Job shops with big drilling and milling machines keep asking us for a 40 inch vertical rotary table: a floor-standing headstock whose upright faceplate turns about a horizontal axis, with the operator's controls on a separate pendant stand. They bolt on a fixture, index it, lock it and cut. Fixture and part weigh up to 900 kg together, with the centre of gravity up to 200 mm in front of the plate and 100 mm off centre. Half a turn, locked to locked, may take 5 seconds. Once locked it has to stand 9 kN of cutting force at the rim on top of that off-centre load, and if air or power fails the load must stay put. Play in the drive: 90 arc seconds at most, and a fitter must be able to take up wear without pulling the table off.

It has to fit what they own. Plate diameter 1016 mm, axis 660 mm above the floor, centre bore 152.4 H7, ten M20 threads on a 700 mm circle, 16 mm key slots 305 mm either side of centre; the smaller holes are on the fixture drawing. Hoses need a clear 100 mm hole right through the middle. Floor space is 1.4 m wide and 1.05 m along the axis, anchors are 3/4 inch, and it must stay under 2.7 tonnes. They have 400 V, 24 V for controls and 6 bar air. Expect chips and coolant. The buttons should sit between 0.85 and 1.25 m up, and the pendant stand gets moved about, so no floor bolts for it.

We'd build about 12 a year. We have a general machine-building works: turning, milling, grinding, gear cutting, sheet metal, plate work, welding and a paint shop. Outside we can get castings, forgings, mouldings, extrusions, heat treatment, plating and anything from a catalogue.

**Design reasoning**

I rate the table for 1000 kg, 250 mm in front of the plate and 100 mm off centre, a little over what is asked. Gravity then turns the table with 1000 × 9.81 × 0.1 = 981 N m. Cutting is far worse: 9 kN at a radius of 508 mm is 4570 N m. With the brief's own 883 N m of off-centre load, the locked table must hold about 5450 N m. So turning and holding are separate jobs, and the drive should not do both.

**Holding against the cutter**

If the gear held the table, its teeth would take 5450 / 0.225 = 24 kN at a wheel radius of 225 mm, with every chatter mark going into the flanks. I want a friction clamp directly on the spindle.

A single disc is the simple version. A ring piston of 400 mm outside and 300 mm inside has 55,000 mm², which at 5.5 bar gives 30.2 kN. Springs add 10.7 kN, and I estimate that 2.5 kN is lost flexing the discs shut, which leaves 38.4 kN. With a friction of 0.10 and two faces, 5450 N m would need a radius of 710 mm, larger than the faceplate. So I stack thin discs. Five 1 mm spring-steel discs on the spindle alternate with five plates on a fixed reaction ring, and the first disc rubs on the ring itself, which makes ten faces at a radius of 162 mm: 38.4 kN × 0.10 × 10 × 0.162 m = 6200 N m. Four discs would give about 5000 and fail.

Discs and plates are bolted fast rather than splined, so there is no play to rattle in. Slots near each plate's rim leave arms that give along the axis only. The piston moves 1.5 mm to reach the pack and 1 mm more to close its ten gaps.

Twelve springs stay on all the time. Without air they leave 8.2 kN on the pack, or 1300 N m, against 981 N m from the load. The valve at rest feeds the clamp side and vents the release side, so losing power clamps too. To release, 6 bar on the 29,500 mm² step behind the piston's nose gives 17.7 kN against 13.1 kN of springs. One pressure switch confirms release and another confirms clamping.

**Turning it without play**

A 3.1 kW servomotor gives 15 N m at 2000 rpm. At 180:1 the table turns at 11 rpm, or 66 degrees a second. With an estimated 54% efficiency it gets 15 × 180 × 0.54 = 1458 N m, which I rate as 1450.

A pinion on a ring gear is one way there. Twenty teeth on ninety give only 4.5:1, so another 40:1 would have to come from a gearbox with play of its own. A single-start worm on a 90-tooth wheel gives 90:1 in one mesh, and a 24:48 toothed belt does the rest. The belt also lets the motor hang in a dry bay under the oil chamber, inside the footprint.

The wheel is module 5. Its CuSn12 rim is shrunk and screwed onto a steel hub, so bronze is used only where it slides. The worm is nitrided 31CrMoV9, polished. It runs in a cast-iron sleeve bored 3 mm off its centre. Turning the sleeve 10 degrees either way moves the worm 0.5 mm up or down, which changes the gap at the flanks by 2 × 0.52 × tan 14.5° = 0.27 mm. The fitter does this with a 1/2 inch square drive through a covered opening in the far wall.

**Spindle and plate**

Two tapered roller bearings sit back to back, 472 mm apart between their middles. The rated load puts 9.81 × 927 / 472 = 19.3 kN on the front one. At a spacing of 150 mm it would be about 40 kN, so I use the whole length of the housing. The 42CrMo4 spindle is 219 mm thick with a 120 mm bore. Load and plate bend it with about 5.4 kN m at the front bearing, under 6 MPa, so stiffness is what it is for. The bore carries on through the clamp in a tube that drips clear at the rear.

A forging with a head wide enough for the 700 mm bolt circle would be mostly chips. The spindle's head is therefore 320 mm, and a separate 750 mm flange spreads the load to the 76 mm faceplate. The ten M20 threads go right through the plate: our screws fill the rear 36 mm and the customer's fixtures use the front. A hardened bush carries the 152.4 mm bore, which sees every fixture change.

**The A-frame**

At 12 a year a housing casting would need a very large pattern for few pours, so I weld plate, stress-relieve it and bore it afterwards. A straight box 600 mm wide gives the anchors a poor stance. A box 1010 mm wide all the way up adds about 140 kg where no load runs. So the side walls lean in at 21.5 degrees above a knee, from 1010 mm to 600 mm, on a base 1260 mm wide. The end walls are 40 mm thick and the sides 25 mm. Inner walls and a floor make an oil chamber round the worm, filled with 18 litres. Eight M36 levelling screws are bored 21 mm, so the 3/4 inch anchors pass through them.

Most large round pieces are turned from flame-cut plate or rolled rings, the spindle from a hollow forging. Bearing seats, pilots and seal tracks are ground, honed or fine-bored. Covers, boxes and console are laser-cut sheet, most of it folded. The sleeve is cast from a foam pattern, which suits one shape in small numbers. Our hobber feeds only along the axis and cannot cut a throated wheel, so the tooth gaps are ball-milled on five axes. Their roots are fully round, so that a ball cutter can finish them. Bearings, seals, motor, belt, valves, switches and fittings are bought.

**Pendant**

A sloping panel of 30 mm devices sits on a square column, and the wires run in a jacketed conduit. The floor plate stands loose. A 430 mm square one, 20 mm thick, would weigh 29 kg, but plate and column (39 kg) would tip at 39 × 9.81 × 0.215 / 1.05 = 78 N at panel height, too little for someone leaning on the panel. So it is a round plate, 600 mm across and 30 mm thick, which weighs 67 kg and reaches 300 mm every way.

**Putting it together**

The sleeve's blind end is closed on the bench and the sleeve slid in from the far side. The spindle enters from the front on a bar. The wheel, spacer, carrier, rear bearing and nut follow from the rear; the 470 mm rear bore lets the 466 mm wheel through. Then the worm is screwed into mesh. Flange and faceplate go on next, and the faceplate's screws are put in from behind, over the top plate, as the table is turned. Clamp, motor and belt, air, electrics and pendant come last.

**Check against the brief**

- Load: 1450 N m lasting against 883, at an estimated efficiency; 33% would still turn it. To be tested.
- Half a turn in 5 s: the travel takes 2.7 s, which leaves 2.3 s for ramps, release and clamping. To be tested.
- 9 kN at the rim: 6200 N m at 5.5 bar. At 5 bar, where the switch still permits work, it is 5780 against 5450. That is thin and rests on a friction of 0.10, so it must be tested.
- Air or power failure: 1300 N m against 883, on the same friction. To be tested.
- Play: set to 0.08 mm at 225 mm radius, 73 arc seconds. To be tested all round the wheel.
- Wear taken up with the table in place: met, once the access cover, the rear cover and the belt guard are off.
- Plate, axis height, bore, threads and slots: met as given, with 1016 mm, 660 mm, 152.4 H7, ten M20 on 700 mm, and 16 mm slots at 305 mm. The eight M12 and ten M10 threads have still to be compared with the fixture drawing.
- Hole through the middle: met, 120 mm against 100.
- Floor space: met for the headstock, 1260 mm wide and about 910 mm from fixture keys to rear screw heads. The conduit to the pendant and the junction box's open lid reach further out at the side, and the fence will stand outside the 1.4 × 1.05 m. Whether the shops can give that extra floor is open, and I have to ask them.
- Anchors: met, 21 mm bores. Plate and load both hang in front of the front levelling screws, so the table must be anchored before it is loaded. How hard load and cutter pull on the anchors must be worked out before release.
- Mass: 2402 kg with oil against 2700, an estimate. To be weighed. The top plate has an M30 lifting thread.
- Supplies: 400 V, 24 V and 6 bar are enough, but the cabinet with the servo drive and safety relay stands apart and is not part of this design. Nothing turns without it, so it has to be designed too before the table goes out.
- Chips and coolant: gaskets, lip seals and a shield before the motor bay. To be tested.
- Button height: met, centres from 971 to 1117 mm, within 850 to 1250.
- Loose pendant: it needs no floor bolts. Plate and column alone (77 kg) tip at 77 × 9.81 × 0.30 / 1.05 = 216 N at panel height. A button needs 10 N, and I allow 200 N for someone leaning on the panel, which is thin. To go right over, the whole stand, about 85 kg with its centre of gravity 0.15 m up, must rise 0.185 m, which takes 85 × 9.81 × 0.185 = 154 J; a hard slap on the stop, 4 kg of arm at 4 m/s, brings 32 J. Both loads are my estimates, so trials must show that neither topples the stand. The wide plate makes it 38 kg heavier and harder to move.

Two more things. The turning plate has no guard of its own, so we must supply a fence with it, whose gate switch keeps both the drive and the clamp valve off while the gate is open, so that the clamp holds the load. This need is not yet met: how far out the fence stands has to be worked out with the customer's machine, and it will take up floor. And milling the wheel's teeth takes about 13 hours, which I accept.

The model below has no fence or gate switch. I won't release the table until it has both.

design.py (build123d, millimetres) builds the pieces and their assembly, and ends with product, the parts list, where each made piece names the folder of its shop programs. Its other words: bodies: what moves as one, the first standing still; joins: how the copies of a body hold; joints: a tree, each at 0 in the pose drawn; stops: copies that meet at the end of a range; loops: pins that close a linkage; couples: gears, screws, belts and cables; springs: their two ends; order: each copy with the way it comes from, and how far; show: about six seconds of the product at work; stands: false if it is held, hung or bolted down; mounted: what a wall, door or bench holds; comes_out: pulls right out; carries: the load of its use; yearly: how many are made in a year; spec: the ratings, loads, sizes and flows of such a product; drives: what moves each axis; tools: tool points with their payload; harnesses: wires and cables with their ends, holds and runs, cut to length; fills: oil, gas, sand, potting or vacuum in a vessel, not drawn; tolerances: datums, sizes and fits that matter, by piece. Part 1 of 6:

FILE: design.py
"""Vertical rotary table, 40 inch: welded A-frame, servo worm drive, air disc clamp and pedestal pendant."""
from math import acos, asin, atan, cos, degrees, hypot, pi, radians, sin, tan

from build123d import *


# ---------------------------------------------------------------- housing
AXIS_Z = 660
LENGTH = 525  # from the front face at x = 0 rearward
MID_X = -LENGTH / 2
BASE_HALF, BASE_T, BASE_TOP, BASE_R = 630, 60, 65, 6
FOOT_HALF, TOP_HALF = 505, 300
EAVE_Z, TOP_T, TOP_CHAMFER = 902, 50, 3
TOP_Z = EAVE_Z + TOP_T
LEAN = 21.5
EDGE_BREAK, SHEET_BREAK = 0.5, 0.3  # chamfer where a hand meets cut plate, holes and corner seams; on the open edges of sheet
KNEE_Z = EAVE_Z - (FOOT_HALF - TOP_HALF) / tan(radians(LEAN))
SIDE_T, SIDE_BEND, END_T = 25, 50, 40
GUSSET_T, GUSSET_OFF, GUSSET_TOP, GUSSET_LAND = 70, 97, 368, 5
SHORT_GUSSET_TOP = 275  # on the far side, under the access cover
ARCH_HALF, ARCH_TOP, ARCH_R = 373, 325, 15
HATCH_Y, HATCH_TOP = (310, 425), 480  # tall part of the rear opening
ACCESS_W, ACCESS_Z = 250, (310, 500)  # on the far side: way in for the worm sleeve, and for the tools that set backlash and belt
SUMP_HALF, INNER_T, INNER_FOOT, FLOOR_T = 240, 25, 300, 15
INNER_Y = SUMP_HALF + INNER_T
INNER_L = LENGTH - 2 * END_T
LEVEL_D, LEVEL_PITCH, LEVEL_BORE, LEVEL_H, LEVEL_HEAD, LEVEL_AF = 36, 3, 21, 125, 25, 41
LEVEL_AT = [(MID_X + dx, side * 570) for side in (-1, 1) for dx in (200, 0, -200)] + [(MID_X + 200, side * 265) for side in (-1, 1)]
JACK_X, JACK_Z = (-195, -390), 30
LIFT_AT, LIFT_D, LIFT_SEAT = (-265, -40), 30, (72, 1.5)
LIFT_FLOOR = (60, 3)  # shuts the lifting thread off from the oil
FILLER_AT, FILLER_SEAT = (-130, 200), (36, 1)  # well clear of the wheel; the spot face for its plug's seal
STEADY_AT = [(-490, -236), (-490, 236)]
GREASE_X, FRONT_GREASE_X, GREASE_D, GREASE_FEED_D, NIPPLE_L = -512, -18, 5, 8, 8
NIPPLES, BREATHER_AT, BREATHER_L = [(GREASE_X, 0), (FRONT_GREASE_X, 0)], (-70, 200), 13  # in the top plate
SIGHT_AT, SIGHT_HOLE, DRAIN_AT = (-90, 435), 45, (-85, 120)  # the oil level is read on the far side and drained in the arch
PIPE_L, PIPE_BORE, PIPE_IN, PIPE_SOCKET = 200, 15, 12, (27, 34)  # EN 10241 barrel nipple and socket R1/2
SHIELD_X, SHIELD_FOOT, SHIELD_GAP, BEAD_ROOM = -135, 26, 2, 10
SHIELD_BOLTS = [(SHIELD_X + 15, y) for y in (-330, -110, 110, 330)]
FRAME_EARTH, PLATE_EARTH, MAIN_EARTH = (-500, -310, ARCH_TOP), (-LENGTH, -345, 230), (-LENGTH, -440, 110)  # in the rear opening, inside the socket plate, outside the rear wall
ACCESS_RUN, ACCESS_LAP, ACCESS_SKIRT = 165, 12, 26  # the access cover: up the slope, beside and below its opening
REAR_LAP, SHORT_LAP, COVER_R, SOCKET_HOLE = 24, 10, 5, 25.5
REAR_Y, REAR_Z = (-ARCH_HALF - REAR_LAP, HATCH_Y[1] + REAR_LAP), (BASE_TOP - REAR_LAP, ARCH_TOP + REAR_LAP)  # the edges of socket plate and rear cover
REAR_SEAM, REAR_GAP, SOCKET_PLATE_T = -200, 1, 3  # the socket plate stays on, with its cables, when the rear cover comes off
VENTS_Y, VENTS, VENT_SLOT = 80, (110, 16, 3, 10), (90, 6)  # pitches and counts

# ---------------------------------------------------------------- faceplate and spindle
PLATE_D, PLATE_T, PLATE_FACE = 1016, 76, 155
PLATE_BACK = PLATE_FACE - PLATE_T
BUSH_BORE, BUSH_D = 152.4, 172
PLATE_BOLTS = (700, 10, 18)  # circle, count, first angle
FIXTURE_M12 = [(-258, 254), (0, 254), (258, 254), (-130, -435), (0, -435), (130, -435), (-325, -325), (325, -325)]
FIXTURE_M10 = [(0, 154), (0, -154)] + [(side * r, z) for side in (-1, 1) for r in (154, 356) for z in (0, 24)]
SLOT_R, SLOT_L, SLOT_W, SLOT_DEEP = 305, 55, 16, 6
FIXTURE_KEY, KEY_BOLT_SEAT = (38, SLOT_W, 12), 6.5
INDEX_MARK = (50, 494)
FLANGE_D, FLANGE_T, FLANGE_PILOT, PILOT_H = 750, 55, 220, 8
HEAD_X = PLATE_BACK - FLANGE_T
HEAD_D, HEAD_T, NOSE_D, SPINDLE_BORE, TAIL_D = 320, 39, 180, 120, 180
HEAD_BOLTS, HEAD_DOWEL, PLATE_DOWEL = (260, 12, 15), (130, 0), (0, -300)
PLATE_BOLT_SEAT, HEAD_BOLT_SEAT = 21, 17
FRONT_BEARING = (220, 300, 51, 39)  # ISO 355 32944: bore, outside, width, cup width
REAR_BEARING = (200, 280, 51, 39)  # ISO 355 32940
FRONT_CONE_X, REAR_CUP_X = -25, -497
REAR_CONE_X = REAR_CUP_X - REAR_BEARING[2]
BOSS_D, BOSS_L, BOSS_FACE = 420, 105, 10
FRONT_SEAL, REAR_SEAL = (HEAD_D, 360, 20), (TAIL_D, 210, 15)  # DIN 3760
NUT_THREAD, NUT_PITCH, NUT_D, NUT_T, NUT_SLOT = 190, 3, 240, 28, (18, 8)  # KM38
LOCK_D, LOCK_T, LOCK_TONGUE, LOCK_FLOOR = 224, 2.5, 20, 88.5  # DIN 5406 MB38; its slot's floor from the axis
LOCK_ENTRY = 5  # the slot runs on behind the thread, where the tongue drops in, and ends short of the seal's track
TAIL_PILOT, TAIL_PILOT_H = 128, 6  # centres the brake disc
SPINDLE_BODY, RETAINER_GAP, RETAINER_D, RETAINER_T, RETAINER_BOLTS = FRONT_BEARING[0] - 1, 0.75, 336, 3, (312, 4, 45)
WHEEL_SEAT, HUB_D, HUB_L = 205, 270, 90
WHEEL_SHIM_D, WHEEL_SHIM_T = 230, 5
WHEEL_LEAD, WHEEL_RAMP, HUB_MOUTH = 15, 15, 3  # the hub rides up a ramp, and is on its seat before it meets the key
HUB_THREADS, HUB_WEB_TOP = (310, 3, 90), 10  # M16, for lifting and pulling the wheel
WHEEL_KEY = (50, 28, 80, 17)  # DIN 6885: width, height, length, depth in the shaft
FIT, EASY, TIGHT, MOUTH = 0.04, 0.15, 0.015, 2  # play of a pilot and of a cover, off the shaft; interference of a bearing seat; lead-in of a sealed bore

# ---------------------------------------------------------------- worm drive
MODULE, TEETH, PRESSURE, BACKLASH = 5, 90, 14.5, 0.08
WHEEL_D, WHEEL_W = MODULE * TEETH, 50
RIM_BORE, RIM_REBATE, WEB_T, RIM_BOLTS = 350, 408, 20, (380, 12, 15)
WORM_D, WORM_L, LEAD = 60, 100, pi * MODULE
WORM_TIP = WORM_D + 1.6 * MODULE  # a stub thread, which clears the wheel's round roots
CENTRES, ECCENTRIC = (WHEEL_D + WORM_D) / 2, 3  # the sleeve's swing moves the worm 0.5 up or down
WHEEL_OUTSIDE, THROAT_R = 466, WORM_D / 2 - MODULE
FACE_ANGLE = 70  # the teeth wrap the worm so far, 37 along its pitch circle, and their ends are bevelled toward its axis
WHEEL_ROOT_R, CROWN = WORM_D / 2 + 1.3 * MODULE, 0.05  # from the worm's axis to the wheel's root; relief of the teeth's ends, which lets the oil in
WORM_X, WORM_Z = MID_X + ECCENTRIC, AXIS_Z - CENTRES
WORM_BEARING, WORM_SPAN = (40, 80, 24.75, 19), 135  # ISO 355 32208, two face to face at the belt's end, take the thrust both ways; their cups' shoulder from the middle
WORM_CONE, CONE_SPACER_L = 23, 5  # ISO 355 32208: width of a cone; a spacer keeps the nut off the cage
TAIL_BEARING, TAIL_RACE, CIRCLIP = (35, 80, 21), 46.2, (33, 40.8, 1.5)  # NU307, whose inner ring comes and goes with the worm; DIN 471 35 x 1.5
CUP_BACK = WORM_SPAN + 2 * WORM_BEARING[2]
WORM_SHOULDER = WORM_SPAN + WORM_BEARING[2] - WORM_CONE
WORM_NUT_Y = WORM_SHOULDER + 2 * WORM_CONE + CONE_SPACER_L
TAIL_SPAN = CUP_BACK - TAIL_BEARING[2]
WORM_NECK, WORM_END_D, WORM_SEAL = 47, 28, (32, 47, 7)
WORM_NUT, WORM_NUT_PITCH = (WORM_BEARING[0], 56, 12), 1.5  # GUK 40: thread, outside, width
SLEEVE_D, SLEEVE_BORE, SLEEVE_FLANGE_D, SLEEVE_FLANGE_T = 112, 72, 180, 14
SLEEVE_END, SLEEVE_RING_Y, SLEEVE_FLATS = INNER_Y + SLEEVE_FLANGE_T, INNER_Y - INNER_T / 2, SLEEVE_D + 2
WAIST_D, WAIST_HALF, OIL_WAY = SLEEVE_D - 2, 220, 20
SLEEVE_CIRCLE, SLEEVE_ANGLES, SLEEVE_SWING = 150, (66, 114, 246, 294), 10
SQUARE_AT, SQUARE_AF = (0, -SLEEVE_CIRCLE / 2), 12.8  # above the pulley: ISO 1174 1/2 inch square drive, which turns the sleeve
WINDOW_HALF, WINDOW_FLOOR = 125, 18
CAP_D, CAP_T, CAP_L, CAP_RING_Z, CAP_BOLTS, CAP_THREAD_L = 104, 12, 22, -8, (92, 6, 30), 15
SHIM_T, CUP_SPACER_D, CUP_SPACER_BORE, HOOK_HOLE = 0.5, WORM_BEARING[1] - 0.2, 69, (8, 15)
CUP_SPACER_L = SLEEVE_END + SHIM_T - CAP_L - CUP_BACK
BELT_PITCH, BELT_W, BELT_BACK, BELT_CENTRES = 8, 30, 2.6, 213.8  # 720-8M-30
MOTOR_TEETH, WORM_TEETH, PULLEY_Y, PULLEY_W = 24, 48, 300, 36
MOTOR_Z = WORM_Z - BELT_CENTRES
MOTOR_W, MOTOR_L, MOTOR_FLANGE_T = 130, 290, 12
MOTOR_SPIGOT, MOTOR_BOLTS, MOTOR_SHAFT = 110, (145, 4, 45), (24, 55)  # servo 130
MOTOR_HUB, MOTOR_WASHER = 16, (8.4, 16, 1.6)  # ISO 7089, under the screws on the motor's aluminium flange
MOTOR_SOCKETS, MOTOR_SOCKET_END = [(-88, -32), (-88, 32)], -275
SMALL_KEY = (8, 7, 28, 4)  # DIN 6885
MOTOR_PLATE_W, MOTOR_PLATE_T, MOTOR_PLATE_Z, FORK_Z, FORK_HALF, TAKE_UP = 240, 15, (111, 415), 305, 73, 16
HANGER_HALF, JACK_BLOCK, JACK_BLOCK_Z, JACK_BOLT_OFF, JACK_SCREW_L = 102, (44, 20, 20), 437, 15, 50
HANGER_AT = [(WORM_X + side * HANGER_HALF, z) for side in (-1, 1) for z in (330, 390)]
JACKS = [(WORM_X + side * HANGER_HALF, JACK_BLOCK_Z) for side in (-1, 1)]  # on the inner wall, over the motor plate's arms
JACK_BOLTS = [(x + side * JACK_BOLT_OFF, z) for x, z in JACKS for side in (-1, 1)]
GUARD_W, GUARD_Z, GUARD_DEEP, GUARD_TAB_Z, GUARD_TAB_L = 140, (145, 500), 64, 360, 84
GUARD_AT = [(WORM_X + side * (GUARD_W / 2 + 10), GUARD_TAB_Z + dz) for side in (-1, 1) for dz in (-30, 30)]

# ---------------------------------------------------------------- rear carrier and clamp
CARRIER_W, CARRIER_H, CARRIER_T = 590, 596, 45
CARRIER_X = -LENGTH - CARRIER_T
CARRIER_PILOT = 470  # lets the worm wheel through
CARRIER_BOLTS = [(a * y, b * z) for y, z in ((272, 267), (90, 267), (272, 115)) for a in (-1, 1) for b in (-1, 1)]
CYLINDER_W, CYLINDER_H, CYLINDER_L, CYLINDER_R = 496, 458, 142, 4
CYLINDER_X = CARRIER_X - CYLINDER_L
CYLINDER_BOLTS, CYLINDER_BOLT_SEAT = [(a * 205, b * 185) for a in (-1, 1) for b in (-1, 1)], 26
REACTION_D, REACTION_T, REACTION_BOLTS, REACTION_BOLT_SEAT, REACTION_RING = 410, 30, (384, 12, 15), 15, 325
TAIL_X = CARRIER_X - REACTION_T
# Five discs on the spindle lie between five plates on the reaction ring: ten faces at radius 162.
DISCS, DISC_D, DISC_T, DISC_GAP, DISC_BOLTS = 5, 352, 1, 0.1, (152, 16, 0)  # screws of class 12.9
PACK_SPACER_T = DISC_T + 2 * DISC_GAP
PACK_PITCH = DISC_T + PACK_SPACER_T
DISC_BACKS, STATOR_BACKS = ([TAIL_X - first - k * PACK_PITCH for k in range(DISCS)] for first in (DISC_GAP + DISC_T, PACK_PITCH))
DISC_X, PACK_X = DISC_BACKS[-1], STATOR_BACKS[-1]
STATOR_D, STATOR_BORE, STATOR_BOLTS, STATOR_WASHER = 406, 296, (REACTION_BOLTS[0], 6, 0), (13, 19, PACK_SPACER_T)  # screws of class 12.9; DIN 988
FLEX_CIRCLE, FLEX_W, FLEX_HALF = 359, 3, 25  # the slots that leave a brake plate its arms: circle, width and half their angle
DISC_BORE, DISC_GRIP, DISC_SHIM_T, MOUNT_RELIEF = TAIL_PILOT + 0.5, TAIL_D - 2, 1, 1  # outside their grip the discs are free to flex
SPINDLE_END = TAIL_X - DISC_GAP + DISC_SHIM_T
END_PLATE_D, END_PLATE_T, END_BOLTS, END_THREAD_L = 452, 25, (428, 12, 15), 24
END_PLATE_X = CYLINDER_X - END_PLATE_T
MOUNT_D, MOUNT_T, MOUNT_TUBE, SPOUT = 240, 12, 130, 8  # the tube stands out of the end plate, so that coolant drips clear
MOUNT_L = round(DISC_X - END_PLATE_X + SPOUT)
TUBE_SEAL, WEEP_X = (MOUNT_TUBE, 160, 12), -618  # DIN 3760; the drain of the discs' room
HOME_R, HOME_MARK, HOME_THREAD, HOME_WELL_D, HOME_WELL = 106, 25, 18, 40, 70  # sensor M18x1; its mark is a notch wider than its face
HOME_TIES = [(-172, -125, -35), (-92, -HOME_R, 0)]  # of its cable on the end plate: place and turn
PISTON_D, PISTON_NOSE, PISTON_BORE, PISTON_L, PISTON_HEAD, STROKE = 400, 350, 300, 72, 31, 1.5
PISTON_X = PACK_X - PISTON_L  # where it meets the pack, which is drawn flat; it flexes shut by its ten gaps as it is clamped
LAND_X = (-644, -625)  # the cylinder's wall round the piston's nose
SPRINGS, SPRING_D, SPRING_L = (350, 12, 15), 25, 46
SPRING_WIRE, SPRING_COILS, SPRING_FREE = 4.5, 6, 58  # 890 N each on the shut pack and 1090 N released
GUIDE_PINS, GUIDE_IN, GUIDE_HOLE, GUIDE_DEEP = (350, 2, 90), 34, 16.2, 18  # the piston bears on a plate that stands still, so they carry no torque
PISTON_SEAT = PISTON_X - STROKE
PISTON_RING_X, PLATE_RING_X, INNER_RING_X = PISTON_X + 18, PISTON_SEAT - 14, PISTON_SEAT + 20
CLAMP_PORT_X, RELEASE_PORT_X, SENSE_DZ, PASSAGE = PISTON_X + 2, LAND_X[0] - 5, 68, 7

# ---------------------------------------------------------------- manifold and valve cover
MANIFOLD_FRONT, MANIFOLD_T, MANIFOLD_H = -532, 74, 194
MANIFOLD_Y = -CYLINDER_W / 2 - MANIFOLD_T
GALLERY, GALLERY_D, PORT_L, VENT_L = 32, 10, 13, 9  # under the valve's face; depth of the pipe threads
PORT_RING, PORT_RECESS, MANIFOLD_BOLT_SEAT = 10, (15, 2), 18
MANIFOLD_BOLTS = [(x, dz) for x in (-692, -590) for dz in (-40, 40)]
VALVE_SLOT, VALVE_PITCH, VALVE_HOLES = (22, 7, 6), 12, (38, 48)  # ISO 5599-1 size 2
VALVE_X, VALVE_DZ, VALVE_SIZE, COIL_SIZE, COIL_DZ = -642, -VALVE_PITCH, (54, 124, 50), (30, 30, 50), 47
VALVE_GASKET, VALVE_GASKET_SEAT = (28, 62, 1.5), 1.2
VALVE_BOLTS = [(VALVE_X + a * VALVE_HOLES[0] / 2, VALVE_DZ + b * VALVE_HOLES[1] / 2) for a in (-1, 1) for b in (-1, 1)]
PORT_DZ = {port: VALVE_DZ + k * VALVE_PITCH for k, port in enumerate((3, 2, 1, 4, 5), -2)}  # release air, release chamber, exhaust, clamp chamber, clamp air
CLAMP_LINE_X, RELEASE_LINE_X, CLAMP_SWITCH_X, CROSS_DEEP = -667, -635, -595, 55  # the two galleries; the cross drilling that passes under them
SUPPLY_PORTS, VENT_PORT = [(RELEASE_PORT_X, PORT_DZ[5]), (RELEASE_LINE_X, PORT_DZ[3])], (RELEASE_LINE_X, PORT_DZ[1])
CYLINDER_PORTS = [(CLAMP_PORT_X, PORT_DZ[4]), (RELEASE_PORT_X, PORT_DZ[2]), (RELEASE_PORT_X, SENSE_DZ)]
SWITCH_PORTS = [CYLINDER_PORTS[2], (CLAMP_SWITCH_X, PORT_DZ[4])]  # one reads the release chamber, the other the clamp chamber
COVER_X, COVER_W, COVER_H, COVER_L = -620, 136, 174, 264
COVER_BOLTS = [(COVER_X + a * (COVER_W / 2 + 10), dz) for a in (-1, 1) for dz in (-74, 74)]
NOTCH_X, NOTCH_W, NOTCH_DEEP, EDGING = 35, 29, 37, 1.2  # for the cables, under the cover
SHEET, TAB, SEAM = 1.5, 17, 0.2  # covers and boxes; their screw flanges; the gap of a corner that is welded
BEND, RELIEF = 2 * SHEET, 2 * SHEET + 1  # outside radius of their bends; depth of a bend's relief
BLUNT = BEND + RELIEF  # so far back, along its three edges, the point of a welded corner is ground off

# ---------------------------------------------------------------- on the leaning wall: x, up the slope from the eave, out of the wall
BOX_AT, BOX_W, BOX_H, BOX_DEEP, FOOT_T = (-393, -357.5), 254, 305, 120, 3
LID_W, LID_H, LID_LIP = 261, 312, 18
GASKET_FREE, GASKET_T = 3.5, 2.5  # as cut and as squeezed
LID_TOP = FOOT_T + BOX_DEEP + GASKET_T + SHEET
BOX_FOOT = (220, 45)
BOX_BOLTS = [(a * 100, b * (BOX_H / 2 + 13)) for a in (-1, 1) for b in (-1, 1)]
LID_BOLTS = [(-LID_W / 2 - 10, b * 75) for b in (-1, 1)]
LID_TAB, BRACKET_T, BRACKET_THREADS = (-85, 85), 5, [(-x - BOX_W / 2, s, 0) for x, s in LID_BOLTS]
BOX_OPENING = (BOX_W - 24, BOX_H - 24)
LID_HINGE_L, BRACKET_LEG = 290, 25
HASP_X, HASP_W, HASP_L, HASP_R, HASP_EYE = 8, 34, 28, 9, (15, 12)  # the eye's place and size
SEAL_AT, ENTRY_AT, SOCKET_AT = (-90, 58), (13, 67), (78, 45)  # across the box, out of the wall
GLAND_AT = [(s, h) for s in (-125, -95) for h in (35, 65)]  # on the rear side
CHASSIS, CHASSIS_H, CHASSIS_BOLTS = (220, 250, 2), 10, [(a * 98, b * 113) for a in (-1, 1) for b in (-1, 1)]
RAIL_L, RAIL_S, WAYS, TERMINAL_PITCH = 200, 10, 28, 5.2  # EN 60715 rail 35 x 7.5
LID_BOND, LID_BOND_TIES = ((115, 85), (95, -115)), ((70, 85), (95, -70))  # its studs and ties: in the box's front side, and in the lid
BOX_EARTH, BOX_TIES = (58, -72), [(20, -65, 0), (99, 50, 0), (-52, -100, -45), (62, 108, 75)]  # place and turn
DATA_AT, DATA_W, DATA_H = (-334, -90), 168, 172
LABEL_AT, LABEL_W, LABEL_H = [(-477, -28), (-98, -55), (-94, -270)], 74, 40
TAG_T = 1
TUBE_D, TUBE_WALL, TUBE_BEND = 14, 1.5, 30
REGULATOR_AT, LUBRICATOR_AT = (-102, -133, 40), (-106, -352, 48)
REGULATOR_W, REGULATOR_DEEP, LUBRICATOR_W = 54, 48, 80
REGULATOR_BOLTS, REGULATOR_BOLT_SEAT = [(13, -14), (-13, 14)], 7  # through its body into the wall
REGULATOR_SPACER = (40, 40, REGULATOR_AT[2] - REGULATOR_DEEP / 2)
GAUGE_D, GAUGE_SEAT, GAUGE_FACE, DIAL_D, DIAL_Z, DIAL_T, WINDOW_T, ARBOR_D = 68, 32, 44, 58, 37, 1, 2, 5
RISER_X, DROP_X, OILED_X = -40, -230, -168
SOCKET_FLOOR, SOCKET_MOUTH, AIR_WAY = 20, 38, 10  # of a tube fitting, from its corner; the bore of its stud
SUPPLY_X, SUPPLY_Y, SUPPLY_Z, INLET_Y = 14, -509, 45, 380
G18, G14, G38, G12, G34 = 9.73, 13.16, 16.66, 20.96, 26.44  # ISO 228

# ---------------------------------------------------------------- pedestal: across, rearward, up
PEDESTAL_AT, PEDESTAL_TURN = (-840, -548), 57
FLOOR_PLATE_D, FLOOR_PLATE_T = 600, 30  # wide and heavy, so that the loose stand doesn't topple
COLUMN_FLANGE, COLUMN_FLANGE_T, FLANGE_PITCH = 190, 5, 83
FLANGE_BOLTS = [(a * FLANGE_PITCH, b * FLANGE_PITCH) for a in (-1, 0, 1) for b in (-1, 0, 1) if a or b]
COLUMN_W, COLUMN_WALL, COLUMN_R = 101.6, 4, 8
COLUMN_FOOT = FLOOR_PLATE_T + COLUMN_FLANGE_T
HEAD_PLATE, HEAD_PLATE_T, HEAD_PORT, HEAD_PLATE_BOLTS = 150, 8, 70, [(a * 64, b * 64) for a in (-1, 1) for b in (-1, 1)]
ENTRY_Z, ENTRY_PITCH = 170, 1.5
CONDUIT_D, CONDUIT_BORE, ENTRY_D, ENTRY_BORE, CONNECTOR_SEAT, CONNECTOR_L = 56, 46, 50, 42, 50, 80
ELBOW_R, ELBOW_TURN, ELBOW_HUB, ELBOW_SEAT, ELBOW_MOUTH = 48, 45, 12, 30, 55  # conduit elbow behind the column
FERRULE_D, FERRULE_L = 66, 12
RIBS, RIB_PITCH, RIB_R, RIB_DEEP = 44, 10, 3, 0.7
PANEL_AT, PANEL_SLOPE, PANEL_W, PANEL_H, PANEL_LIP = (0, -49, 1044), 58, 270, 295, 9
PANEL_BOLTS = [(a * 123, b * 136) for a in (-1, 1) for b in (-1, 1)]
PANEL_HINGES, PANEL_HINGE_L = (-50, 50), 30
CONSOLE_W, CONSOLE_FACE, CONSOLE_BACK, CONSOLE_FLOOR, FRAME_T = 263, 288, 105, 902, 3
COLUMN_L, COLUMN_PORT = CONSOLE_FLOOR - HEAD_PLATE_T - COLUMN_FOOT, (0, COLUMN_W / 2, ENTRY_Z - COLUMN_FOOT)
FRAME_OPENING, OPENING_R, WELD_NUT_HOLE = (236, 262), 6, 7
FRAME_UNDER = SHEET + GASKET_T  # the frame's face below the panel's
PANEL_SPACER = (5.5, 10)  # bore and outside
CONSOLE_EARTH, CONSOLE_TIE = (-100, 20), (95, 975)
PANEL_BOND, PANEL_BOND_TIES = ((-90, 1065), (20, 118)), ((-90, 1110), (-25, 118))  # its studs and ties: in the console's back, and in the panel
BRIDGE_SPAN, BRIDGE_H, BRIDGE_WIRE, BRIDGE_BEND = (-57, 100), 62, 5, 10
BRIDGE_PATH = [(0, BRIDGE_SPAN[0], 0), (0, BRIDGE_SPAN[0], -BRIDGE_H), (0, BRIDGE_SPAN[1], -BRIDGE_H), (0, BRIDGE_SPAN[1], 0)]
BUTTON_PITCH, BUTTON_HOLE, BUTTON_STROKE = 57, 30.5, 4  # 30 mm devices
LEGEND_W, LEGEND_H, LEGEND_UP, LEGEND_R = 51, 56.5, 6, 1.5
SHORT_LEGEND_H, SHORT_LEGEND_UP = 14, 27
LONG_LEGEND_TOP, LEGEND_EAR, LEGEND_EYE = 90, (16, 10, 5), (81, 8)  # the ear's half widths and height; the eye's place and size
THUMB_CUT = 28
KEY_T, KEY_EYE_Z, KEY_EYE_D, KEY_RING_D, KEY_RING_WIRE = 2, 44, 5, 25, 1.5
KEY_SAG = (KEY_EYE_D - KEY_RING_WIRE) / 2 - 0.05  # of the ring in a key's eye
FLUSH_AT, GUARDED_AT, BLANK_AT = [(2, 0), (2, 2), (2, 3), (3, 3)], [(0, 0), (3, 1)], [(0, 1), (2, 1), (0, 3), (1, 3)]  # column, row
SELECTOR_AT, LAMP_AT, STOP_AT, KEY_AT, THUMB_AT, TAG_AT = (1, 0), (3, 0), (1, 1), (0, 2), (1, 2), (3, 3)
LEGEND_AT = [GUARDED_AT[0], SELECTOR_AT, LAMP_AT, STOP_AT, KEY_AT, *FLUSH_AT[:3]]
KNUCKLE, HINGE_OFF, HINGE_UP = 2.5, 3.5, 2  # radius of the hinges' knuckles; their pin from the lip's face and edge

# ---------------------------------------------------------------- folding stays of lid and panel: x toward the hinge, y out through the door, z in from the opening's edge
STAY_REACH, LUG_DEEP, ANCHOR_DEEP = 208, 13, 43  # the end pivots: from the hinge, and under the door
STAY_L, STAY_W, STAY_T, STAY_GAP = 170, 14, 3, 0.6  # the links, and the room for a wave washer between them
STAY_LAYER = STAY_T + STAY_GAP
STAY_FOLD = degrees(asin((ANCHOR_DEEP - LUG_DEEP) / 2 / STAY_L))  # of each link, with the door shut
PAST_CENTRE = 6  # the open door's weight keeps the knee against its stop
KNEE_SWING = 180 + PAST_CENTRE - 2 * STAY_FOLD
STOP_PIN, STOP_HOLE, STOP_ARM, EAR_W = (6, 8), 5.97, 11, 13  # ISO 2338, pressed into the lock link's ear
STOP_PIN_AT = tuple(Vector(STAY_L, 0) + Vector(STOP_ARM, (STAY_W + STOP_PIN[0]) / 2).rotate(Axis.Z, PAST_CENTRE))[:2]
LUG_ROOT, ANCHOR_W, ANCHOR_LEAN = 40, 20, 45
PIVOT_D, PIVOT_PLAY, PIVOT_HEAD, PIVOT_END = 6, 0.06, (10, 1.5), 1.5
E_CLIP, WAVE_WASHER = (5, 11, 0.7), (6.4, 12, STAY_GAP)  # DIN 6799; DIN 137, pressed down from 1.6: inside, outside, height

PITCH = {3: 0.5, 4: 0.7, 5: 0.8, 6: 1, 8: 1.25, 10: 1.5, 12: 1.75, 16: 2, 20: 2.5, 24: 3, 30: 3.5, G18: 0.907, G14: 1.337, G38: 1.337, G12: 1.814, G34: 1.814}
CLEAR = {3: 3.6, 5: 5.5, 6: 6.6, 8: 9, 10: 11, 12: 13, 16: 17.5, 20: 22}
SHEET_HOLE = {5: 6, 6: 7}  # wider, for covers and shims
COUNTERBORE = {6: 11, 8: 15, 10: 18, 16: 26, 20: 33}
THIN_CORD, CORD = 2.5, 5  # O-rings
THREAD_L = {3: 7, 5: 11, 6: 13, 8: 17, 10: 20, 12: 24, 16: 28, 24: 38}  # usual depth of blind threads; from M12 on they take the shank of a DIN 580 eye
PX, NX, PY, NY, UP, DOWN = (1, 0, 0), (-1, 0, 0), (0, 1, 0), (0, -1, 0), (0, 0, 1), (0, 0, -1)
STANDING, HANGING = (Align.CENTER, Align.CENTER, Align.MIN), (Align.CENTER, Align.CENTER, Align.MAX)
CUT = Mode.SUBTRACT


# ================================================================ places
def place(origin, z_dir=UP, x_dir=None):
    return Location(Plane(origin=origin, x_dir=x_dir or (PY if abs(z_dir[0]) > 0.9 else PX), z_dir=z_dir))


def on_axis(x):
    """On the spindle's axis: the piece's z points to the faceplate, its y up."""
    return place((x, 0, AXIS_Z), PX)


def on_worm(y, z=WORM_Z, x=WORM_X):
    """On the worm's axis or one beside it: the piece's z points to the belt, its y down."""
    return place((x, y, z), PY)


def circle(d, count, first=0):
    return [(d / 2 * cos(radians(first + 360 * k / count)), d / 2 * sin(radians(first + 360 * k / count))) for k in range(count)]


def level(points, z):
    return [(a, b, z) for a, b in points]


def point(frame, *at):
    return tuple((frame * Pos(*at)).position)


def way(frame, *direction):
    return tuple((frame * Pos(*direction)).position - frame.position)


def grid(column, row):
    return (column - 1.5) * BUTTON_PITCH, (1.5 - row) * BUTTON_PITCH


FLIP = Rot(180, 0, 0)
WALL = Location((0, -TOP_HALF, EAVE_Z), (90 - LEAN, 0, 0))
FAR_WALL = Pos(MID_X, 0, 0) * Rot(0, 0, 180) * WALL
BOX = WALL * Pos(*BOX_AT)
MANIFOLD = place((0, MANIFOLD_Y, AXIS_Z), NY)
PEDESTAL = Location((*PEDESTAL_AT, 0), (0, 0, PEDESTAL_TURN))
SLOPE = Location(PANEL_AT, (PANEL_SLOPE, 0, 0))
PANEL = PEDESTAL * SLOPE
SLEEVE_BOLTS = [circle(SLEEVE_CIRCLE, 1, a)[0] for a in SLEEVE_ANGLES]
DATA_BOLTS = [(a * (DATA_W / 2 - 7), b * (DATA_H / 2 - 7)) for a in (-1, 1) for b in (-1, 1)]
LABEL_BOLTS = [(a * (LABEL_W / 2 - 4.5), b * (LABEL_H / 2 - 4.5)) for a in (-1, 1) for b in (-1, 1)]
LABEL_THREADS = [(x + dx, s + ds) for x, s in LABEL_AT for dx, ds in LABEL_BOLTS]
KEY_SLOTS = [(side * SLOT_R, 0) for side in (-1, 1)]
ACCESS_BOLTS = [row * Pos(a * 100, 0) for row in (place((MID_X, FOOT_HALF, ACCESS_Z[0] - 14), PY), FAR_WALL * Pos(0, -410)) for a in (-1, 1)]
REAR_ROWS = (BASE_TOP - REAR_LAP / 2, ARCH_TOP + REAR_LAP / 2)
SOCKET_PLATE_BOLTS = [(y, z) for y in (REAR_Y[0] + REAR_LAP / 2, REAR_SEAM - REAR_LAP / 2) for z in REAR_ROWS]
REAR_COVER_BOLTS = [(y, z) for y in (REAR_SEAM + REAR_GAP + REAR_LAP / 2, 125, REAR_Y[1] - REAR_LAP / 2) for z in REAR_ROWS] + [(y, HATCH_TOP + REAR_LAP / 2) for y in (320, 420)]
REAR_BOLTS = REAR_COVER_BOLTS + SOCKET_PLATE_BOLTS
REAR_SOCKETS = [(-260, MOTOR_Z - y) for _, y in MOTOR_SOCKETS]
CLIP_W, CLIP_REACH = 16, 17  # from a tube's middle to its clip's screw
CLIPS = [place((0, y, SUPPLY_Z), PX, DOWN) for y in (-449, 300)] + [place((0, SUPPLY_Y, 365), PX)]


# ================================================================ features
def outline_on(plane, corners):
    """A polygon; a third number rounds that corner."""
    with BuildSketch(plane, mode=Mode.PRIVATE) as outline:
        Polygon(*[c[:2] for c in corners], align=None)
        for c in corners:
            if len(c) > 2:
                fillet(outline.vertices().sort_by_distance((*c[:2], 0))[0], c[2])
    return outline.sketch


def turned(*profile, mode=Mode.ADD):
    """Revolves (diameter, z) corners about z."""
    revolve(outline_on(Plane.XZ, [(d / 2, *rest) for d, *rest in profile]), Axis.Z, mode=mode)


def slab(corners, start, end, plane=Plane.XY, mode=Mode.ADD):
    """Extrudes an outline between two heights over a plane."""
    extrude(outline_on(plane.offset(start), corners), end - start, dir=plane.z_dir, mode=mode)


def block(xs, ys, zs, mode=Mode.ADD):
    with Locations((min(xs), min(ys), min(zs))):
        Box(*(abs(b - a) for a, b in (xs, ys, zs)), align=Align.MIN, mode=mode)


def rod(points, along, d, length, mode=Mode.ADD):
    with Locations(*[place(p, along) for p in points]):
        Cylinder(d / 2, length, align=STANDING, mode=mode)


def drill(points, along, d, depth):
    rod(points, along, d, depth, CUT)


def tap(points, along, d, depth):
    """Blind threads, drilled two pitches deeper."""
    drill(points, along, d, depth)
    drill(points, along, round(d - PITCH[d], 1), depth + 2 * PITCH[d])


def lead_in(points, along, d):
    """A bore's chamfered mouth, which lets an O-ring in."""
    with Locations(*[place(p, along) for p in points]):
        Cone(d / 2 + MOUTH, d / 2, MOUTH, align=STANDING, mode=CUT)


def countersink(points, along, d):
    """Breaks the mouths of holes of that size."""
    with Locations(*[place(p, along) for p in points]):
        Cone(d / 2 + EDGE_BREAK, d / 2 - EDGE_BREAK, 2 * EDGE_BREAK, align=STANDING, mode=CUT)


def open_thread(points, along, d):
    """Threads that stay empty are countersunk."""
    tap(points, along, d, THREAD_L[d])
    countersink(points, along, d)


def break_edges(piece, size=EDGE_BREAK):
    """Chamfers a plate all round, on both faces."""
    levels = piece.edges().group_by(Axis.Z)
    chamfer(levels[0] + levels[-1], size)


def break_edges_at(piece, spots, size=EDGE_BREAK):
    """Chamfers the edge that lies nearest each spot."""
    chamfer([piece.edges().sort_by_distance(spot)[0] for spot in spots], size)


def counterbore(points, along, screw, depth, seat):
    drill(points, along, CLEAR[screw], depth)
    drill(points, along, COUNTERBORE[screw], seat)


def hexagon(at, along, flats, length, mode=Mode.ADD, sides=6):
    with BuildSketch(Plane(place(at, along))) as outline:
        RegularPolygon(flats / 2, sides, major_radius=False, rotation=0 if sides == 6 else 180 / sides)
    extrude(outline.sketch, length, mode=mode)


def slot(frame, length, width, depth, mode=CUT):
    """A round-ended slot along the frame's x, sunk along its z."""
    with BuildSketch(Plane(frame)) as outline:
        SlotOverall(length, width)
    extrude(outline.sketch, depth, mode=mode)


def groove_section(face_d, z, cord, inside=False):
    """Groove for an O-ring that is squeezed by a fifth."""
    floor, mouth = (face_d + 1.6 * cord, face_d - 1) if inside else (face_d - 1.6 * cord, face_d + 1)
    return [(floor, z - 0.64 * cord), (mouth, z - 0.64 * cord), (mouth, z + 0.64 * cord), (floor, z + 0.64 * cord)]


def recess(inside, outside, start, end):
    return [(inside, start), (outside, start), (outside, end), (inside, end)]


def undercut(d, shoulder, width, depth=0.5):
    """Run-out for the grinding wheel or the threading tool beside a shoulder."""
    return recess(d - 2 * depth, d + 1, shoulder, shoulder + width)


def grooved(section, *grooves):
    turned(*section)
    for groove in grooves:
        turned(*groove, mode=CUT)


def bush_section(bore, outside, length, edge):
    """A tube with its four edges chamfered."""
    return [(bore + 2 * edge, 0), (outside - 2 * edge, 0), (outside, edge), (outside, length - edge), (outside - 2 * edge, length), (bore + 2 * edge, length), (bore, length - edge), (bore, edge)]


def folded(line, start, end, plane, t=SHEET):
    """A bent strip: line is its section's one face, the metal lies to the left; a third number is a bend's inside radius, if that isn't t."""
    spots = [Vector(corner[:2]) for corner in line]
    lefts = [(b - a).normalized().rotate(Axis.Z, 90) for a, b in zip(spots, spots[1:])]
    face, back = [line[0]], [tuple(spots[0] + lefts[0] * t)[:2]]
    for (x, y, *radius), before, after in zip(line[1:], lefts, lefts[1:]):
        r, across, outer = (radius or [t])[0], (before + after) * t / (1 + before.dot(after)), before.cross(after).Z > 0
        face.append((x, y, r + t if outer else r))
        back.append((x + across.X, y + across.Y, r if outer else r + t))
    slab([*face, line[-1], tuple(spots[-1] + lefts[-1] * t)[:2], *back[::-1]], start, end, plane)


def channel(half, depth):
    return [(-half, depth), (-half, 0), (half, 0), (half, depth)]


def pan(width, height, depth, tabs=(), tab_span=None):
    """A folded tray, its floor's outside on z = 0, with closed corners; tabs: the x sides that end in a screw flange."""
    x, y = width / 2, height / 2
    folded(channel(x, depth), BEND - y, y - BEND, Plane.XZ)
    folded(channel(y, depth), BEND - x, x - BEND, Plane.YZ)
    for side in (-1, 1):
        block((side * x, side * (x - SHEET)), (SHEET + SEAM - y, y - SHEET - SEAM), (RELIEF, depth))
        block((-x, x), (side * y, side * (y - SHEET)), (RELIEF, depth))
    for side in tabs:
        block((side * x, side * (x - SHEET)), (tab_span[0] - SHEET, tab_span[1] + SHEET), (depth - RELIEF, depth), CUT)
        drill([(side * x, end, depth - RELIEF) for end in (tab_span[0] - SHEET / 2, tab_span[1] + SHEET / 2)], (-side, 0, 0), SHEET, SHEET)
        folded([(side * x, depth - RELIEF), (side * x, depth - SHEET), (side * (x + TAB), depth - SHEET)][::side], -tab_span[1], -tab_span[0], Plane.XZ)


def pan_corners(width, height, depth):
    return [(a * width / 2, b * height / 2, (RELIEF + depth) / 2) for a in (-1, 1) for b in (-1, 1)]


def blunt_corners(width, height, sides=(-1, 1)):
    """Grinds the points off a tray's corners, where two bends meet."""
    for a in sides:
        for b in (-1, 1):
            split(bisect_by=Plane((a * width / 2, b * height / 2, BLUNT), z_dir=(a, b, -1)), keep=Keep.BOTTOM)


def pan_rim(width, height, depth):
    return [(side * x, side * y, depth) for x, y in ((width / 2, 0), (0, height / 2)) for side in (-1, 1)]


def rounded(width, height, r):
    return [(a * width / 2, b * height / 2, r) for a, b in ((-1, -1), (1, -1), (1, 1), (-1, 1))]


# ================================================================ housing weldment
SIDE_IN = FOOT_HALF - SIDE_T
EAVE_IN = TOP_HALF - SIDE_T / cos(radians(LEAN))
KNEE_IN = KNEE_Z - SIDE_T * tan(radians(LEAN / 2))
GABLE = [(SIDE_IN, BASE_TOP), (SIDE_IN, KNEE_IN, SIDE_BEND), (EAVE_IN, EAVE_Z), (-EAVE_IN, EAVE_Z), (-SIDE_IN, KNEE_IN, SIDE_BEND), (-SIDE_IN, BASE_TOP)]
SIDE_OUTLINE = [(FOOT_HALF, BASE_TOP), (FOOT_HALF, KNEE_Z, SIDE_BEND + SIDE_T), (TOP_HALF, EAVE_Z), (EAVE_IN, EAVE_Z), (SIDE_IN, KNEE_IN, SIDE_BEND), (SIDE_IN, BASE_TOP)]
ARCH = [(-ARCH_HALF, BASE_TOP), (-ARCH_HALF, ARCH_TOP, ARCH_R), (ARCH_HALF, ARCH_TOP, ARCH_R), (ARCH_HALF, BASE_TOP)]
FRONT_OUTLINE = GABLE + ARCH
REAR_OUTLINE = FRONT_OUTLINE[:-2] + [(HATCH_Y[0], ARCH_TOP, ARCH_R), (HATCH_Y[0], HATCH_TOP, ARCH_R), (HATCH_Y[1], HATCH_TOP, ARCH_R), (HATCH_Y[1], BASE_TOP)]
ACCESS_OUTLINE = [(MID_X + x, sum(ACCESS_Z) / 2 + z, r) for x, z, r in rounded(ACCESS_W, ACCESS_Z[1] - ACCESS_Z[0], 12)]
GUSSET_OUTLINE, SHORT_GUSSET_OUTLINE = ([(0, 0), (BASE_HALF - FOOT_HALF, 0), (GUSSET_LAND, top - BASE_TOP), (0, top - BASE_TOP)] for top in (GUSSET_TOP, SHORT_GUSSET_TOP))
INNER_THREAD_L, SIGHT_MOUTH = 16, (SIGHT_AT[0], FOOT_HALF, SIGHT_AT[1])
SHIELD_HALF, SHIELD_H = ARCH_HALF - ARCH_R, ARCH_TOP - BASE_TOP - SHIELD_GAP
BOSS_CONE = FRONT_CONE_X - BOSS_FACE
BOSS_CUP = BOSS_CONE - FRONT_BEARING[2]
BOSS_ROOM, BOSS_SHOULDER, BOSS_GREASE_Z = HEAD_D + 20, FRONT_BEARING[1] - 22, FRONT_GREASE_X - BOSS_FACE
FRONT_FEED_L = EAVE_Z - AXIS_Z - BOSS_D / 2 + GREASE_D
FRONT_CUP_SEAT, REAR_CUP_SEAT = FRONT_BEARING[1] - 4 * TIGHT, REAR_BEARING[1] - 4 * TIGHT  # ISO 286 P7
BOSS_SECTION = [(BOSS_D, 0), (FRONT_SEAL[1] + 2 * MOUTH, 0), (FRONT_SEAL[1], -MOUTH), (FRONT_SEAL[1], -FRONT_SEAL[2]), (BOSS_ROOM, -FRONT_SEAL[2]), (BOSS_ROOM, BOSS_CONE),
                (FRONT_CUP_SEAT + 2 * MOUTH, BOSS_CONE), (FRONT_CUP_SEAT, BOSS_CONE - MOUTH), (FRONT_CUP_SEAT, BOSS_CUP), (BOSS_SHOULDER, BOSS_CUP), (BOSS_SHOULDER, -BOSS_L), (BOSS_D, -BOSS_L)]
LEVEL_SHANK, LEVEL_CORNERS = LEVEL_H - LEVEL_HEAD, LEVEL_AF + 5
LEVEL_THREAD_L = LEVEL_SHANK - 2 * LEVEL_PITCH
LEVEL_SECTION = [(LEVEL_BORE, 0), (LEVEL_D - 5, 0), (LEVEL_D, 2.5), (LEVEL_D, LEVEL_SHANK), (LEVEL_CORNERS, LEVEL_SHANK), (LEVEL_CORNERS, LEVEL_H - 2), (LEVEL_AF - 1, LEVEL_H), (LEVEL_BORE, LEVEL_H)]


def make_base_plate():
    with BuildPart() as piece:
        block((-LENGTH, 0), (-BASE_HALF, BASE_HALF), (-BASE_T, 0))
        fillet(piece.edges().filter_by(Axis.Z), BASE_R)
        break_edges(piece)
        drill(level(LEVEL_AT, 0), DOWN, LEVEL_D, BASE_T)
        for side in (-1, 1):  # threads for the aligning jacks
            open_thread([(x, side * BASE_HALF, JACK_Z - BASE_TOP) for x in JACK_X], (0, -side, 0), 24)
        tap(level(SHIELD_BOLTS, 0), DOWN, 6, THREAD_L[6])
        tap([(-LENGTH, y, z - BASE_TOP) for y, z in REAR_BOLTS if z < BASE_TOP], PX, 6, THREAD_L[6])
        tap([point(Pos(0, 0, -BASE_TOP) * clip, CLIP_REACH, 0, 0) for clip in CLIPS[:2]], NX, 5, THREAD_L[5])
    return piece.part


def make_front_wall():
    with BuildPart() as piece:
        slab(FRONT_OUTLINE, -END_T, 0)
        break_edges_at(piece, [(0, ARCH_TOP, z) for z in (0, -END_T)])
        drill([(0, AXIS_Z, 0)], DOWN, BOSS_D, END_T)
        drill([(0, EAVE_Z, FRONT_GREASE_X)], NY, GREASE_D, FRONT_FEED_L)  # grease way to the boss
    return piece.part


def make_rear_wall():
    with BuildPart() as piece:
        slab(REAR_OUTLINE, 0, END_T)
        drill([(0, AXIS_Z, 0)], UP, CARRIER_PILOT, END_T)
        lead_in([(0, AXIS_Z, 0)], UP, CARRIER_PILOT)
        tap([(y, AXIS_Z + z, 0) for y, z in CARRIER_BOLTS if AXIS_Z + z < EAVE_Z], UP, 16, THREAD_L[16])
        tap([(y, z, 0) for y, z in REAR_BOLTS if z > BASE_TOP], UP, 6, THREAD_L[6])
        drill([(0, EAVE_Z, LENGTH + GREASE_X)], NY, GREASE_D, 20)
    return piece.part


def side_plate(piece, side):
    slab([(side * y, *rest) for y, *rest in SIDE_OUTLINE], -LENGTH, 0, Plane.YZ)
    outside = piece.faces().filter_by(lambda face: side * face.normal_at().Y > 0.5)
    chamfer(outside.edges().filter_by(Axis.X, reverse=True), EDGE_BREAK)


def make_near_side_wall():
    with BuildPart() as piece:
        side_plate(piece, -1)
        tap([point(BOX, *at, 0) for at in BOX_BOLTS], way(WALL, *DOWN), 6, THREAD_L[6])
        tap([point(WALL * Pos(*REGULATOR_AT[:2]), *at, 0) for at in REGULATOR_BOLTS], way(WALL, *DOWN), 6, THREAD_L[6])
        tap([point(WALL * Pos(*DATA_AT), *at, 0) for at in DATA_BOLTS], way(WALL, *DOWN), 3, THREAD_L[3])
        tap([point(WALL, *at, 0) for at in LABEL_THREADS], way(WALL, *DOWN), 3, THREAD_L[3])
        tap([point(CLIPS[2], CLIP_REACH, 0, 0)], NX, 5, THREAD_L[5])
    return piece.part


def make_far_side_wall():
    with BuildPart() as piece:
        side_plate(piece, 1)
        slab(ACCESS_OUTLINE, -FOOT_HALF, -TOP_HALF, Plane.XZ, CUT)
        drill([SIGHT_MOUTH], NY, SIGHT_HOLE, 3 * SIDE_T)
        chamfer(piece.edges().filter_by(GeomType.ELLIPSE).sort_by_distance(SIGHT_MOUTH)[0], EDGE_BREAK)
        for bolt in ACCESS_BOLTS:
            tap([point(bolt, 0, 0, 0)], way(bolt, *DOWN), 6, THREAD_L[6])
    return piece.part

def make_top_plate():
    with BuildPart() as piece:
        block((-LENGTH, 0), (-TOP_HALF, TOP_HALF), (-TOP_T, 0))
        chamfer(piece.edges().filter_by(Axis.X).group_by(Axis.Z)[-1], TOP_CHAMFER)
        break_edges_at(piece, [(0, 0, 0)] + [(x, side * TOP_HALF, -TOP_T / 2) for x in (0, -LENGTH) for side in (-1, 1)])
        drill([(*LIFT_AT, 0)], DOWN, LIFT_D, TOP_T)  # lifting eye
        drill([(*LIFT_AT, 0)], DOWN, *LIFT_SEAT)
        break_edges_at(piece, [(LIFT_AT[0] + LIFT_SEAT[0] / 2 + EDGE_BREAK, LIFT_AT[1] + EDGE_BREAK, 0)])
        countersink([(*LIFT_AT, -LIFT_SEAT[1])], DOWN, LIFT_D)
        drill([(*FILLER_AT, 0)], DOWN, G34, TOP_T)  # oil filler
        drill([(*FILLER_AT, 0)], DOWN, *FILLER_SEAT)
        open_thread(level(STEADY_AT, 0), DOWN, 24)
        tap(level(NIPPLES, 0), DOWN, 6, NIPPLE_L)
        drill(level(NIPPLES, 0), DOWN, GREASE_D, TOP_T)
        tap([(*BREATHER_AT, 0)], DOWN, G38, BREATHER_L)
        drill([(*BREATHER_AT, 0)], DOWN, round(G38 - PITCH[G38], 1), TOP_T)
        tap([(-LENGTH, y, AXIS_Z + z - TOP_Z) for y, z in CARRIER_BOLTS if AXIS_Z + z > EAVE_Z], PX, 16, THREAD_L[16])
    return piece.part


def make_lifting_hole_floor():  # seal-welded under the top plate
    with BuildPart() as piece:
        rod([(0, 0, 0)], DOWN, *LIFT_FLOOR)
    return piece.part


def gusset_plate(piece, corners):
    slab(corners, -GUSSET_T / 2, GUSSET_T / 2)
    chamfer(piece.edges().filter_by(Axis.Z, reverse=True).filter_by(lambda edge: min(edge.center().X, edge.center().Y) > EDGE_BREAK), EDGE_BREAK)  # those that are not welded


def make_gusset():
    with BuildPart() as piece:
        gusset_plate(piece, GUSSET_OUTLINE)
    return piece.part


def make_short_gusset():
    with BuildPart() as piece:
        gusset_plate(piece, SHORT_GUSSET_OUTLINE)
    return piece.part


def inner_plate():
    """An oil chamber wall about the sleeve's axis; y points down."""
    block((-INNER_L / 2, INNER_L / 2), (WORM_Z - EAVE_Z, WORM_Z - INNER_FOOT), (-INNER_T, 0))
    drill([(0, 0, 0)], DOWN, SLEEVE_D, INNER_T)
    lead_in([(0, 0, 0)], DOWN, SLEEVE_D)


def make_near_inner_wall():
    with BuildPart() as piece:
        inner_plate()
    return piece.part


def make_far_inner_wall():
    with BuildPart() as piece:
        inner_plate()
        tap(level(SLEEVE_BOLTS, 0) + [(x - MID_X, WORM_Z - z, 0) for x, z in HANGER_AT], DOWN, 10, INNER_THREAD_L)
        tap([(x - MID_X, WORM_Z - z, 0) for x, z in JACK_BOLTS], DOWN, 6, THREAD_L[6])
        drill([(SIGHT_AT[0] - MID_X, WORM_Z - SIGHT_AT[1], 0)], DOWN, G12, INNER_T)
    return piece.part


def make_sump_floor():
    with BuildPart() as piece:
        Box(INNER_L, 2 * SUMP_HALF, FLOOR_T, align=STANDING)
        drill([(DRAIN_AT[0] - MID_X, DRAIN_AT[1], 0)], UP, G12, FLOOR_T)
    return piece.part


def make_front_boss():
    with BuildPart() as piece:
        turned(*BOSS_SECTION)
        drill([(0, BOSS_D / 2, BOSS_GREASE_Z)], NY, GREASE_FEED_D, (BOSS_D - BOSS_ROOM) / 2 + 5)  # grease way to the front bearing
        tap(level(circle(*RETAINER_BOLTS), -BOSS_L), UP, 6, THREAD_L[6])
    return piece.part


def make_levelling_screw():
    with BuildPart() as piece:
        hexagon((0, 0, 0), UP, LEVEL_AF, LEVEL_H)
        turned(*LEVEL_SECTION, mode=Mode.INTERSECT)
    return piece.part


def folded_access_cover():
    half = ACCESS_W / 2 + ACCESS_LAP
    with BuildPart() as piece:
        folded([(FOOT_HALF - ACCESS_RUN * sin(radians(LEAN)), KNEE_Z + ACCESS_RUN * cos(radians(LEAN))), (FOOT_HALF, KNEE_Z), (FOOT_HALF, ACCESS_Z[0] - ACCESS_SKIRT)], MID_X - half, MID_X + half, Plane.YZ)
        for bolt in ACCESS_BOLTS:
            drill([point(bolt, 0, 0, -1)], way(bolt, *UP), SHEET_HOLE[6], SHEET + 2)
    return piece.part


def make_access_cover():
    with BuildPart() as piece:
        add(folded_access_cover())
        outside = piece.faces().filter_by(lambda face: face.normal_at().Y > 0.5 and face.area > ACCESS_W / 2).edges()
        sides, ends = outside.group_by(Axis.X), outside.sort_by(Axis.Z)
        chamfer([*sides[0], *sides[-1], ends[0], ends[-1]], SHEET_BREAK)
    return piece.part


def make_socket_plate():
    foot, shoulder = REAR_Z
    with BuildPart() as piece:
        slab([(*corner, COVER_R) for corner in ((REAR_Y[0], foot), (REAR_SEAM, foot), (REAR_SEAM, shoulder), (REAR_Y[0], shoulder))], -SOCKET_PLATE_T, 0)
        break_edges(piece, SHEET_BREAK)
        drill(level(SOCKET_PLATE_BOLTS, 0), DOWN, SHEET_HOLE[6], SOCKET_PLATE_T)
        drill(level(REAR_SOCKETS, 0), DOWN, SOCKET_HOLE, SOCKET_PLATE_T)
    return piece.part
